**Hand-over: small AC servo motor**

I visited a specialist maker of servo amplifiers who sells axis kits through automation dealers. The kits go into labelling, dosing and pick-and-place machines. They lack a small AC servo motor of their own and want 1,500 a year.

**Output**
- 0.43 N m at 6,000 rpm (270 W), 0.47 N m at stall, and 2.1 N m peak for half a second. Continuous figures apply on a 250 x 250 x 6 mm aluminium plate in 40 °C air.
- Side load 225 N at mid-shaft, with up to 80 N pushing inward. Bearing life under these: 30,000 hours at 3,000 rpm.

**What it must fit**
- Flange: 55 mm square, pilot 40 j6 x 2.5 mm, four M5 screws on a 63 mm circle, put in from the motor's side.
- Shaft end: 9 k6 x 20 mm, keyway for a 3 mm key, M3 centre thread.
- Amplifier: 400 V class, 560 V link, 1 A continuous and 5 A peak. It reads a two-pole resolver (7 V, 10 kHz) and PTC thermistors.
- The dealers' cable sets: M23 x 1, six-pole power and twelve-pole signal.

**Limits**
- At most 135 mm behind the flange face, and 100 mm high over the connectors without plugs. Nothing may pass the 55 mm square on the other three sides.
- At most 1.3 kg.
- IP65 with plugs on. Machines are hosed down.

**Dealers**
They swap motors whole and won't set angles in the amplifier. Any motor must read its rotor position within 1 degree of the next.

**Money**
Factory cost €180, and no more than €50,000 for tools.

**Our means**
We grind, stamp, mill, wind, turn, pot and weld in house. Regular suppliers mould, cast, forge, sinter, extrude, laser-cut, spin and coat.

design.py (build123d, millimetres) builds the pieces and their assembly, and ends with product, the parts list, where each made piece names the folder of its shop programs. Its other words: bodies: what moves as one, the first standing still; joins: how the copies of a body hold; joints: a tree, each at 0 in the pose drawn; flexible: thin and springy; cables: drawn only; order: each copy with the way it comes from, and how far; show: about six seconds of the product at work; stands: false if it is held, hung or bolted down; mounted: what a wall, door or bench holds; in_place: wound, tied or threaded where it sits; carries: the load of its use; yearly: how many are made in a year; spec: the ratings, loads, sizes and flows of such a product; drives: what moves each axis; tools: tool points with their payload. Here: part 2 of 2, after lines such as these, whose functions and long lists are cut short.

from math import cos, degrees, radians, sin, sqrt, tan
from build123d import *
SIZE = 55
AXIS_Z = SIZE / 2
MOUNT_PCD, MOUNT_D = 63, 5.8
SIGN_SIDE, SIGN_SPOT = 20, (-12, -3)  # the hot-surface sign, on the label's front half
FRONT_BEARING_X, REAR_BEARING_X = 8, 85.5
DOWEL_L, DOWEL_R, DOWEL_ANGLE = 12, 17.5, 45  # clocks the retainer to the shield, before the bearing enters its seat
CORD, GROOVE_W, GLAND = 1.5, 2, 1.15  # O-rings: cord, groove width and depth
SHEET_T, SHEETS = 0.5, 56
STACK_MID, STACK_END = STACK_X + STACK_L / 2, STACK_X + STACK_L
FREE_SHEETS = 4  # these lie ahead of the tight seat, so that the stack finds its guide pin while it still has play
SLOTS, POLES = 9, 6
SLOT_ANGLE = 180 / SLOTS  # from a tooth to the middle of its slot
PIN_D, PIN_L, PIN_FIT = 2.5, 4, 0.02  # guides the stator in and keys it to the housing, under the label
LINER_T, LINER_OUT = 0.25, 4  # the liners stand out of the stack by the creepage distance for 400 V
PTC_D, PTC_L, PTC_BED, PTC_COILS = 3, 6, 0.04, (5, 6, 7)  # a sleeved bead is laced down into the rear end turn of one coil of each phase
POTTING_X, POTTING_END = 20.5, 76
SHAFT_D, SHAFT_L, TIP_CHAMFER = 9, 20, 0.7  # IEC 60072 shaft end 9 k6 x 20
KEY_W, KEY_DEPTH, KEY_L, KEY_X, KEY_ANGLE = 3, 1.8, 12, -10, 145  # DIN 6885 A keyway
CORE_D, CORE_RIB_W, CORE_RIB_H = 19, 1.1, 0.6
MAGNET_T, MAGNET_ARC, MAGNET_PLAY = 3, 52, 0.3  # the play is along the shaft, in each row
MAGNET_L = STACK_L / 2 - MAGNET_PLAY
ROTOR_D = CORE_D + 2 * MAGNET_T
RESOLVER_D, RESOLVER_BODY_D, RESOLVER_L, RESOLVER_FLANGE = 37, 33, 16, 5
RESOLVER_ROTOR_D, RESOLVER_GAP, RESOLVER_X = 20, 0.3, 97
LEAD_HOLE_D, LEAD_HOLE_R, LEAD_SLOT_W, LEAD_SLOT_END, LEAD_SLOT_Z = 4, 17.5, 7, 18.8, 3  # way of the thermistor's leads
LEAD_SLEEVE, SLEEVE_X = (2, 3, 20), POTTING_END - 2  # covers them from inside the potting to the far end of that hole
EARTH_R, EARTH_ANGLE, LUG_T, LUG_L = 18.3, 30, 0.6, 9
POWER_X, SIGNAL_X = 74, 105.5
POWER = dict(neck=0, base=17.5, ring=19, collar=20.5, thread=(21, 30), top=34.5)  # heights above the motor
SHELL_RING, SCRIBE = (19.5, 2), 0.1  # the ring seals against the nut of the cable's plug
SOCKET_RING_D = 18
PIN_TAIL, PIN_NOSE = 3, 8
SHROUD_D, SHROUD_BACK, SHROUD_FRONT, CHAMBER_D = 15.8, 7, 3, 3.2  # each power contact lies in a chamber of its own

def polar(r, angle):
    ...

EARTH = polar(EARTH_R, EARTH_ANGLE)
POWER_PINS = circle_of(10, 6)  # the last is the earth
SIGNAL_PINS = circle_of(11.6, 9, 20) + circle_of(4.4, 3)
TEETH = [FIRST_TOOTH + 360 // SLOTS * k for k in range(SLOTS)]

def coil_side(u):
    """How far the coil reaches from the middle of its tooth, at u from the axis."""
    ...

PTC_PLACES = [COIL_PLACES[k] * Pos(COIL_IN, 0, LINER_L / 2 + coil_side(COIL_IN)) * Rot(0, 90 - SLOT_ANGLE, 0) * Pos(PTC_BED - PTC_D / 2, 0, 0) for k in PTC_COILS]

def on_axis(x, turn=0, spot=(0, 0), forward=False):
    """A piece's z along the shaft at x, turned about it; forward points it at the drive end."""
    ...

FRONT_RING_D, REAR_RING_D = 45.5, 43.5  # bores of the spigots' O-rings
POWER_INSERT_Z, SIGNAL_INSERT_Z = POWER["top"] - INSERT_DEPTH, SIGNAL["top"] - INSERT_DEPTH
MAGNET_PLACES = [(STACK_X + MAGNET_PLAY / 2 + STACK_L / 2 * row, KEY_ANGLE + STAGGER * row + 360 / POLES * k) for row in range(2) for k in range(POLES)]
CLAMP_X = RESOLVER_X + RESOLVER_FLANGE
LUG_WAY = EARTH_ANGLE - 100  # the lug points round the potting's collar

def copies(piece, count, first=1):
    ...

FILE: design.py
def spot_at(x, r, angle):
    y, z = polar(r, angle)
    return [x, y, AXIS_Z + z]


def lead(d, colour, *points):
    return {"d": d, "finish": f"{colour} plastic", "through": [["frame", list(at), list(way)] for at, way in points]}


def coil_end(r, angle):
    """Where a lead leaves a rear end turn, beside its crown."""
    u, v = polar(r, LEAD_OFFSET)
    return spot_at(STACK_END + LINER_OUT + sqrt(coil_side(u) ** 2 - v**2) - 0.3, r, angle)


def pin_tail(x, insert_z, spot):
    return [x + spot[0], spot[1], SIZE + insert_z - PIN_TAIL]


BACK, FORE, RISE = (1, 0, 0), (-1, 0, 0), (0, 0, 1)
JUMPER_X, LEAD_OFFSET = POTTING_END - 1.3, 10  # the ring of coil links; degrees from a tooth's middle to its start and its finish
PHASE_R, STAR_R, LINK_BEND = (19, 17.7, 16.4), 15.2, 12  # a radius for each phase and for the star; degrees that a link takes to turn
POWER_LEAD_D, SIGNAL_LEAD_D, THIN_LEAD_D = 1.2, 0.7, 0.6
# Each lead to a receptacle has slack, since its contact is crimped and latched with the receptacle lifted off.
# The power leads lie in a loose turn round the potting's collar: they draw tight on it when pulled out, and can't reach the shaft when fed back.
TURN_R, TURN_X, EARTH_TURN_X = 21.8, (80.2, 78.7, 77.2), 83
RISER_Y, TURN_BEND = 2, 4.5  # where they leave that turn for the opening, and their bends
PTC_LEAD_X, PTC_LEAD_R = 72.3, 22  # the thermistors' leads, in the potting outside the links
WALL_R = 19.5  # leads that run along the wall of the resolver's room
RESOLVER_LOOP_X, RESOLVER_LEAD_R, RESOLVER_LEAD_PITCH = 117, 11.6, 0.8  # the resolver's leads leave its back and arch outward under the cover
RESOLVER_TURN_X, RESOLVER_TURN_R = 107.5, 17  # their slack lies round the resolver's body, which walls it off from the rotor
RESOLVER_ROWS = (0, 2, 4, 5, 3, 1)  # side by side there, in the order of their contacts along the shaft


def round_way(x, r, angle, sense=1):
    """A point of a lead that runs round the axis."""
    return spot_at(x, r, angle), (0, *polar(sense, angle + 90))


def link(r, start, end):
    """A sleeved link from one coil's finish to another coil, round the back of the end turns."""
    steps = max(round((end - start) / 30), 2)
    angles = [start + LINK_BEND + (end - start - 2 * LINK_BEND) * k / (steps - 1) for k in range(steps)]
    return lead(THIN_LEAD_D, "yellow", (coil_end(r, start), BACK), *[round_way(JUMPER_X, r, a) for a in angles], (coil_end(r, end), FORE))


def riser(x, side, spot):
    """The end of a power lead: out of its turn, up through the opening, and into its contact's chamber."""
    tail, y = pin_tail(POWER_X, POWER_INSERT_Z, spot), side * RISER_Y
    knee = AXIS_Z + TURN_R - TURN_BEND
    return [([x, y + side * TURN_BEND, knee], (0, -side, 0)), ([x, y, knee + TURN_BEND], RISE), ([*tail[:2], SIZE + POWER_INSERT_Z - SHROUD_BACK], RISE), (tail, RISE)]


def phase_lead(k, colour):
    x, r, angle = TURN_X[k], PHASE_R[k], TEETH[k] - LEAD_OFFSET
    turn = [round_way(x, TURN_R, a) for a in range(395, angle + 55, -30)][::-1]
    return lead(POWER_LEAD_D, colour, (coil_end(r, angle), BACK), (spot_at(x - TURN_BEND, r, angle), BACK), round_way(x, r + 0.3, angle + degrees(TURN_BEND / r)), *turn, *riser(x, 1, POWER_PINS[k]))


def earth_lead():
    along = polar(1, LUG_WAY)
    lug = [REAR_BEARING_X - 1.3, EARTH[0] + LUG_L * along[0], AXIS_Z + EARTH[1] + LUG_L * along[1]]
    turn = [round_way(EARTH_TURN_X, TURN_R, a, -1) for a in range(330, 140, -30)]
    return lead(POWER_LEAD_D, "#8fb81e", (lug, (0, *along)), *turn, *riser(TURN_X[0], -1, POWER_PINS[-1]))


def resolver_lead(k, spot, colour):
    start, r = RESOLVER_LEAD_R + RESOLVER_LEAD_PITCH * k, RESOLVER_TURN_R + RESOLVER_LEAD_PITCH * k
    x = RESOLVER_TURN_X + RESOLVER_LEAD_PITCH * RESOLVER_ROWS[k]
    arch = [(spot_at(RESOLVER_X + RESOLVER_L, start, 115), BACK), round_way(RESOLVER_LOOP_X, start, 135), round_way(RESOLVER_LOOP_X, r, 180), round_way(x, r, 225)]
    turn = [round_way(x, RESOLVER_TURN_R, a) for a in range(265, 430, 40)]
    return lead(SIGNAL_LEAD_D, colour, *arch, *turn, (pin_tail(SIGNAL_X, SIGNAL_INSERT_Z, spot), RISE))


def bead_end(k, side):
    """Where a lead leaves the outer end of a thermistor, toward the next tooth (1) or the one before (-1)."""
    end = on_axis(0) * PTC_PLACES[k] * Pos(0, side * THIN_LEAD_D, PTC_L)
    return list(end.position), (0, *polar(1, TEETH[PTC_COILS[k]] + 35 * side))


def thermistor_link(k):
    """The three beads are in series."""
    (start, way), (end, back) = bead_end(k, 1), bead_end(k + 1, -1)
    return lead(THIN_LEAD_D, "blue", (start, way), round_way(PTC_LEAD_X, PTC_LEAD_R, TEETH[PTC_COILS[k]] + SLOT_ANGLE), (end, [-c for c in back]))


def thermistor_lead(side, spot):
    """From the last bead (1) or the first (-1), through the sleeve, to a contact."""
    y, z, wall = 0.4 * side, AXIS_Z + LEAD_HOLE_R, WALL_R + 0.5 * side
    first = TEETH[PTC_COILS[0]]
    start = [bead_end(-1, 1)] if side > 0 else [(bead_end(0, -1)[0], (1, *polar(1, first))), *[round_way(JUMPER_X, PTC_LEAD_R, a) for a in range(first + 10, 420, 25)]]
    return lead(THIN_LEAD_D, "blue", *start, round_way(PTC_LEAD_X - 0.5, PTC_LEAD_R - 1.4 - side / 2, 76),
                ([SLEEVE_X, y, z], BACK), ([SLEEVE_X + LEAD_SLEEVE[2], y, z], BACK),
                ([CLAMP_X - 2, y, z + 3], BACK), round_way(SIGNAL_X - 1.5, wall, 110), (spot_at(SIGNAL_X + 2, wall, 135), BACK),
                round_way(SIGNAL_X + 5, wall, 120, -1), ([SIGNAL_X, spot[1] / 2 - 1, SIZE - 4.5], (-1, 0.6 * side + 0.5, 0.6)), (pin_tail(SIGNAL_X, SIGNAL_INSERT_Z, spot), RISE))


# ---------------------------------------------------------------- Product
STATOR_SHEETS, ROTOR_SHEETS = copies("Stator lamination", SHEETS), copies("Rotor lamination", SHEETS)
LINERS, WEDGES, COILS, MAGNETS = copies("Slot liner", SLOTS), copies("Slot wedge", SLOTS), copies("Stator coil", SLOTS), copies("Rotor magnet", 2 * POLES)
SEPARATORS, THERMISTORS = copies("Phase separator", SLOTS), copies("Thermistor", len(PTC_COILS))
FRONT_RINGS = ["Front bearing inner ring-1", "Front bearing outer ring-1"]
POWER_UNIT = ["Power receptacle base-1", "Power receptacle shell-1", "Power insert-1", *copies("Power pin", len(POWER_PINS) - 1), "Earth pin-1"]
SIGNAL_UNIT = ["Signal receptacle base-1", "Signal receptacle shell-1", "Signal insert-1", *copies("Signal pin", len(SIGNAL_PINS))]
POWER_NAME = "M23 power receptacle, straight flange connector, 6 pins with leading earth, 630 V 20 A"
SIGNAL_NAME = "M23 signal receptacle, straight flange connector, 12 pins, 160 V 7 A"
RESOLVER_NAME = "frameless resolver size 15, two poles, 7 V 10 kHz, ratio 0.5, 10 arcmin"


def put(what, way, travel):
    return {"put": what if isinstance(what, list) else [what], "from": list(way), "travel": travel}


product = {
    "name": "AC servo motor, 55 mm flange",
    "yearly": 1500,
    "pieces": {
        "Housing": {"folder": "housing", "material": "aluminium 6063-T6", "finish": "#1e1a1c paint"},
        "Front shield": {"folder": "front_shield", "material": "aluminium 6061-T6", "finish": "aluminium"},
        "Rear housing": {"folder": "rear_housing", "material": "aluminium 6061-T6", "finish": "#1e1a1c paint"},
        "Rear cover": {"folder": "rear_cover", "material": "aluminium 5052-H32", "finish": "#1e1a1c paint"},
        "Cover gasket": {"folder": "cover_gasket", "material": "foam", "finish": "black rubber"},
        "Label": {"folder": "label", "material": "PET", "finish": "#d8d6e2 plastic"},
        "Bearing retainer": {"folder": "bearing_retainer", "material": "aluminium 6061-T6", "finish": "aluminium"},
        "Shaft": {"folder": "shaft", "material": "steel C45", "finish": "steel"},
        # The strip for both kinds of lamination comes coated by the mill with insulating bonding varnish.
        "Stator lamination": {"folder": "stator_lamination", "material": "electrical steel M400-50A", "finish": "steel"},
        "Rotor lamination": {"folder": "rotor_lamination", "material": "electrical steel M400-50A", "finish": "steel"},
        "End insulator": {"folder": "end_insulator", "material": "PPS-GF40", "finish": "black plastic"},
        # Liners, wedges and separators are ordered as NMN, a class F laminate of aramid paper and polyester film. PET stands for it here.
        "Slot liner": {"folder": "slot_liner", "material": "PET", "finish": "#efe8d0 plastic"},
        "Slot wedge": {"folder": "slot_wedge", "material": "PET", "finish": "#efe8d0 plastic"},
        "Phase separator": {"folder": "phase_separator", "material": "PET", "finish": "#efe8d0 plastic"},
        "Balance ring": {"folder": "balance_ring", "material": "aluminium 6061-T6", "finish": "aluminium"},
        "Resolver spacer": {"folder": "resolver_spacer", "material": "stainless steel 303", "finish": "stainless steel"},
        # Only the wire, the resin and the tape are bought: the maker winds each coil on its tooth, pots the stator, and winds the bandage on the magnets
        "Stator coil": {"bought": "enamelled copper winding wire 0.265, grade 2, class H, inverter duty, 156 turns", "material": "copper", "finish": "copper", "grams": 7.6},
        "Potting": {"bought": "epoxy potting resin, class H, mineral filled, 1.55 g/cm3, cast under vacuum", "material": "epoxy resin", "finish": "#7a3f2a plastic", "grams": 32},
        "Rotor magnet": {"bought": f"NdFeB arc magnet N38UH, {ROTOR_D} x {CORE_D} x {MAGNET_L:g}, {MAGNET_ARC} degrees", "material": "NdFeB", "finish": "nickel", "grams": 3.1},
        "Bandage": {"bought": "glass-fibre banding tape 0.2, epoxy prepreg", "material": "glass fibre", "finish": "#c9b777 plastic", "grams": 0.9},
        "Thermistor": {"bought": "PTC thermistor 150 C, a bead of a triple set to DIN 44082, double sleeved for reinforced insulation, 4 kV", "finish": "blue plastic", "grams": 0.2},
        "Stator pin": {"bought": f"ISO2338 {PIN_D}x{PIN_L}"},
        "Retainer dowel": {"bought": f"ISO2338 {PIN_D}x{DOWEL_L}"},
        # Both bearings have two shields and C3 play, and are filled for life with a polyurea ester motor grease for 160 C. The seal's lip gets the same grease.
        "Front bearing inner ring": {"bought": "BEARING 6001"},
        "Front bearing outer ring": {"bought": "BEARING 6001"},
        "Rear bearing inner ring": {"bought": "BEARING 608"},
        "Rear bearing outer ring": {"bought": "BEARING 608"},
        "Shaft seal": {"bought": "radial shaft lip seal 12 x 19 x 3, FKM", "material": "rubber FKM", "finish": "black rubber", "grams": 1},
        "Circlip": {"bought": "circlip DIN 471 12 x 1", "material": "spring steel", "finish": "blackened steel", "flexible": True, "grams": 0.5},
        "Wave spring": {"bought": "wave spring for a bearing of 22, strip 2.4 x 0.3, 2.8 free, 62 N at 1.6", "material": "spring steel", "finish": "blackened steel", "flexible": True, "grams": 0.4},
        "Tolerance ring": {"bought": "tolerance ring 8 x 8, shaft type", "material": "stainless spring steel 301", "finish": "stainless steel", "flexible": True, "grams": 0.3},
        "Resolver rotor": {"bought": RESOLVER_NAME, "finish": "steel", "grams": 25},
        "Resolver stator": {"bought": RESOLVER_NAME, "finish": "steel", "grams": 60},
        "Front O-ring": {"bought": f"ORING {FRONT_RING_D}x{CORD}", "material": "rubber FKM"},
        "Rear O-ring": {"bought": f"ORING {REAR_RING_D}x{CORD}", "material": "rubber FKM"},
        "Base O-ring": {"bought": f"ORING {SOCKET_RING_D}x{CORD}", "material": "rubber FKM"},
        "Shell O-ring": {"bought": "ORING {}x{}".format(*SHELL_RING), "material": "rubber FKM"},
        "Sealing ring": {"bought": "sealing ring M3, 3.1 x 5.5 x 0.5, soft aluminium", "material": "aluminium", "finish": "aluminium", "grams": 0.02},
        "Warning sign": {"bought": f"hot-surface sign ISO 7010 W017, triangle of {SIGN_SIDE}, self-adhesive polyester for 150 C", "material": "PET", "finish": "#f2c200 plastic", "grams": 0.05},
        "Lead sleeve": {"bought": "varnished glass sleeving 2 x 0.5, class F, 4 kV, cut to 20", "material": "glass fibre", "finish": "white plastic", "grams": 0.1},
        # Earth and clamp screws have lock washers; the others get a drop of thread locker, which isn't listed as a join
        # Front, rear and earth screws are tightened to 1.2 N m, retainer and cover screws to 0.6, receptacle screws to 0.5, clamp screws to 0.3.
        "Front screw": {"bought": "ISO4762 M3x10", "finish": "blackened steel"},
        "Rear screw": {"bought": "ISO4762 M3x16", "finish": "blackened steel"},
        "Retainer screw": {"bought": "ISO4762 M3x16", "finish": "zinc steel"},
        "Cover screw": {"bought": "ISO7380 M3x8", "finish": "blackened steel"},
        "Clamp screw": {"bought": "ISO4762 M3x6", "finish": "zinc steel"},
        "Clamp washer": {"bought": "plain washer M3, 3.2 x 8 x 0.8, 300 HV, NF E 25-514 M", "material": "steel", "finish": "zinc steel", "grams": 0.26},
        "Earth screw": {"bought": "ISO4762 M3x6", "finish": "zinc steel"},
        "Lock washer": {"bought": "serrated lock washer DIN 6798 A M3", "material": "steel", "finish": "zinc steel", "grams": 0.06},
        "Earth lug": {"bought": "crimp ring terminal M3, 0.5 mm2, DIN 46234", "material": "copper", "finish": "tin", "grams": 0.25},
        "Receptacle screw": {"bought": "ISO4762 M2.5x6", "finish": "blackened steel"},
        "Power receptacle base": {"bought": POWER_NAME, "material": "zinc", "finish": "#1a181a paint", "grams": 29},
        "Power receptacle shell": {"bought": POWER_NAME, "material": "zinc", "finish": "nickel", "grams": 16},
        "Power insert": {"bought": POWER_NAME, "material": "PBT-GF30 V0", "finish": "black plastic", "grams": 5},
        "Power pin": {"bought": POWER_NAME, "material": "brass", "finish": "gold", "grams": 0.55},
        "Earth pin": {"bought": POWER_NAME, "material": "brass", "finish": "gold", "grams": 0.6},
        "Signal receptacle base": {"bought": SIGNAL_NAME, "material": "zinc", "finish": "#1a181a paint", "grams": 11},
        "Signal receptacle shell": {"bought": SIGNAL_NAME, "material": "zinc", "finish": "nickel", "grams": 17},
        "Signal insert": {"bought": SIGNAL_NAME, "material": "PBT-GF30 V0", "finish": "black plastic", "grams": 2},
        "Signal pin": {"bought": SIGNAL_NAME, "material": "brass", "finish": "gold", "grams": 0.15},
    },
    "bodies": {
        "frame": ["Housing-1"],
        "rotor": ["Shaft-1", *ROTOR_SHEETS, *MAGNETS, *copies("Balance ring", 2), "Bandage-1", "Circlip-1", "Front bearing inner ring-1",
                  "Rear bearing inner ring-1", "Resolver spacer-1", "Tolerance ring-1", "Resolver rotor-1"],
    },
    "joins": [
        *[[sheet, "Housing-1", "press"] for sheet in STATOR_SHEETS[FREE_SHEETS:]],  # the housing is heated and shrunk on
        ["Stator pin-1", "Housing-1", "press"], ["Retainer dowel-1", "Bearing retainer-1", "press"], ["Bearing retainer-1", FRONT_RINGS[1], "press"],
        *[[a, b, "glue"] for stack in (STATOR_SHEETS, ROTOR_SHEETS) for a, b in zip(stack, stack[1:])],  # bonding varnish
        # The potting bonds the whole winding, and the winding to the housing.
        *[[piece, "Potting-1", "glue"] for piece in ("Housing-1", *copies("End insulator", 2), *LINERS, *COILS, *WEDGES, *SEPARATORS, *THERMISTORS, "Lead sleeve-1")],
        *[[piece, "Shaft-1", "press"] for piece in (*ROTOR_SHEETS, *copies("Balance ring", 2), "Front bearing inner ring-1", "Rear bearing inner ring-1")],
        *[[magnet, ROTOR_SHEETS[SHEETS // 4 + SHEETS // 2 * (k // POLES)], "glue"] for k, magnet in enumerate(MAGNETS)],
        *[["Bandage-1", magnet, "glue"] for magnet in MAGNETS],
        ["Tolerance ring-1", "Shaft-1", "press"], ["Resolver rotor-1", "Tolerance ring-1", "press"],
        ["Shaft seal-1", "Front shield-1", "press"],
        ["Label-1", "Housing-1", "glue"], ["Warning sign-1", "Label-1", "glue"], ["Cover gasket-1", "Rear cover-1", "glue"],  # all are self-adhesive
    ],
    "joints": [{"name": "shaft", "type": "hinge", "on": "frame", "moves": "rotor", "at": [0, 0, AXIS_Z], "axis": [1, 0, 0]}],
    # 468 turns a phase on six poles give 37 V at 1,000 rpm, 29 ohms between phases and, with hot magnets, 0.55 N m an ampere.
    # Continuous, on an aluminium plate of 250 x 250 x 6 in air of 40 C: 0.47 N m at stall with 0.86 A, and 0.43 N m at the rated 6,000 rpm with 0.85 A,
    # after 0.04 N m of drag from iron and seal. The losses are then 68 W and the winding is near 130 C. Without such a plate, 0.35 N m up to 3,000 rpm.
    # Peak: 2.1 N m at 4.5 A, which the amplifier's I2t limit ends after 0.5 s, since no thermistor is that fast. It sets 570 kA/m against the magnets,
    # whose knee lies near 730 at 140 C.
    "drives": [{"joint": "shaft", "by": [COILS[0], MAGNETS[0]], "rated": 0.43, "peak": 2.1, "speed": 36000, "brake": False}],
    "tools": [{"on": "Shaft-1", "at": [KEY_X, 0, AXIS_Z], "payload_kg": 22.9}],  # no payload, but the 225 N that may pull across the shaft end

    # Supply, all from a servo amplifier in its own cabinet, which also holds the current limit, the stop circuit and safe torque off:
    # - Motor: three phases from a 560 V link, 0.86 A at stall and 4.5 A peak, on power pins 1, 2 and 3 (U, V, W), ETFE leads of 0.34 mm2.
    #   Coils 1-4-7, 2-5-8 and 3-6-9 are in series, and the star point is at coil 8. Pins 4 and 5 are spare for a brake.
    # - Protective earth: the leading power pin 6 to the lug on the rear housing.
    # - Resolver: 7 V, 10 kHz, 50 mA on signal pins 1 and 9; cosine on 2 and 3, sine on 7 and 8, to the amplifier's resolver input.
    # - Thermistors: on coils 6 (W), 7 (U) and 8 (V), in series, 2.5 V at most, on signal pins 4 and 6, to the amplifier's temperature input.
    #   Their beads and leads are double insulated, buried in the potting, and sleeved once more from there into the resolver's room.
    # Links and leads are laced to the end turns before the potting, and the resolver's leads to its body before the cover goes on; the lacing isn't drawn
    "cables": [
        *[phase_lead(k, colour) for k, colour in enumerate(("brown", "black", "grey"))],
        *[link(PHASE_R[k % 3], TEETH[k] + LEAD_OFFSET, TEETH[k + 3] - LEAD_OFFSET) for k in range(SLOTS - 3)],
        *[link(STAR_R, TEETH[k] + LEAD_OFFSET, TEETH[k + 1] + LEAD_OFFSET) for k in (6, 7)],
        earth_lead(),
        *[resolver_lead(k, SIGNAL_PINS[pin], colour) for k, (pin, colour) in enumerate(((6, "yellow"), (7, "blue"), (8, "white"), (0, "#e89090"), (1, "red"), (2, "black")))],
        thermistor_link(0), thermistor_link(1), thermistor_lead(1, SIGNAL_PINS[3]), thermistor_lead(-1, SIGNAL_PINS[5]),
    ],
    "order": [
        {"group": "stator", "steps": [
            {"put": STATOR_SHEETS[:1]}, *[put(sheet, BACK, 10) for sheet in STATOR_SHEETS[1:]],
            put("End insulator-1", FORE, 10), put(LINERS, BACK, 45), put("End insulator-2", BACK, 10),
            *[{"put": [coil], "in_place": "wound"} for coil in COILS], put(WEDGES, BACK, 45), put(SEPARATORS, BACK, 55), put(THERMISTORS, BACK, 10)]},
        {"group": "front end", "steps": [{"put": ["Front shield-1"]}, put("Shaft seal-1", BACK, 20), put("Front O-ring-1", BACK, 10)]},
        {"group": "front bearing", "steps": [{"put": ["Bearing retainer-1"]}, put("Retainer dowel-1", FORE, 10), put(FRONT_RINGS, FORE, 10)]},
        {"group": "rotor core", "steps": [{"put": ROTOR_SHEETS[:1]}, *[put(sheet, BACK, 5) for sheet in ROTOR_SHEETS[1:]]]},
        {"group": "rotor", "steps": [
            {"put": ["Shaft-1"]}, put("Balance ring-1", BACK, 90), put("@rotor core", BACK, 90),
            *[put(magnet, (0, *polar(1, angle)), 10) for magnet, (_, angle) in zip(MAGNETS, MAGNET_PLACES)],
            put("Balance ring-2", BACK, 65), {"put": ["Bandage-1"], "in_place": "wound"},
            # The magnets come unmagnetised. With the bandage cured, a six-pole fixture magnetises them, north and south in turn and alike in both rows.
            put(["Rear bearing inner ring-1", "Rear bearing outer ring-1"], BACK, 35),
            # The shaft stands on its drive end while the tolerance ring is pushed into its groove. The ring's waves keep the spacer on.
            put("Resolver spacer-1", BACK, 30), put("Tolerance ring-1", BACK, 20),
            put("@front bearing", FORE, 45), put("Circlip-1", FORE, 32),
            put("@front end", FORE, 40), put(copies("Sealing ring", 4), FORE, 10), put(copies("Retainer screw", 4), FORE, 25)]},
        {"group": "rear end", "steps": [
            {"put": ["Rear housing-1"]}, put("Rear O-ring-1", FORE, 10), put("Wave spring-1", FORE, 12),
            put("Earth lug-1", FORE, 5), put("Lock washer-4", FORE, 5), put("Earth screw-1", FORE, 10)]},
        {"group": "cover", "steps": [{"put": ["Rear cover-1"]}, put("Cover gasket-1", FORE, 5)]},
        # The pin goes in first. The housing is heated to 180 C, and the stack's notch runs along the pin down to the step.
        {"put": ["Housing-1"]}, put("Stator pin-1", RISE, 8), put("@stator", FORE, 65),
        # The potting's mould plugs the opening for the power leads. The winding is then tested at 1,800 V to the housing, and at 3,000 V to the thermistors.
        {"put": ["Potting-1"], "in_place": "poured"}, put("Lead sleeve-1", BACK, 25),
        # The power leads are laid round the collar and led out through the opening while the housing is still open.
        put("@rear end", BACK, 15), put(copies("Rear screw", 4), BACK, 40), put("@rotor", FORE, 110), put(copies("Front screw", 4), FORE, 25),
        # The resolver's rotor is pressed on with the shaft's tip on the anvil and the flange clear of it, so that no bearing takes the force.
        put(["Resolver rotor-1", "Resolver stator-1"], BACK, 25),
        put(copies("Clamp washer", 3), BACK, 20), put(copies("Lock washer", 3), BACK, 20),
        # Phasing, with the clamp screws still loose: a bench drive turns the shaft at 1,000 rpm, and the voltage of U against the mean of V and W falls
        # through zero whenever a north pole passes coil 1. A fixture turns the resolver's stator, 60 degrees at most, until it reads 0, 120 or 240 degrees
        # there within 0.1, as the mean of whole turns both ways. It is clamped and read again, and set anew if it has moved out of the 0.1.
        # Its zero then lies on the axis of phase U.
        put(copies("Clamp screw", 3), BACK, 25),
        put(copies("Base O-ring", 2), RISE, 5), put(POWER_UNIT, RISE, 10), put(SIGNAL_UNIT, RISE, 10),
        put(copies("Receptacle screw", 8), RISE, 40), put(copies("Shell O-ring", 2), RISE, 20),
        put("@cover", BACK, 5), put(copies("Cover screw", 4), BACK, 12), put("Label-1", RISE, 5), put("Warning sign-1", RISE, 5),
    ],
    "show": [{"move": {"shaft": 90}, "seconds": 0.7}, {"move": {"shaft": -90}, "seconds": 1},
             {"move": {"shaft": 1080}, "seconds": 2.5, "steady": True}, {"move": {"shaft": 0}, "seconds": 2}],
    "carries": [{"on": ["Shaft-1"], "newtons": 225}],
    "stands": False, "mounted": ["Front shield-1"],
    "spec": {
        "grams": 1000,
        "size": [None, SIZE, SIZE + POWER["top"]],
        "mates": [["Front shield-1", f"PCD {MOUNT_PCD}"]],
        "volts": 400, "watts": 270, "ip": 65,
        "loads": [{"on": "Shaft-1", "newtons": 225, "way": [0, 0, -1], "at": [KEY_X, 0, AXIS_Z]},
                  {"on": "Shaft-1", "newtons": 80, "way": [1, 0, 0], "at": [-SHAFT_L, 0, AXIS_Z]}, {"joint": "shaft", "newton_metres": 2.1}],
    },
}
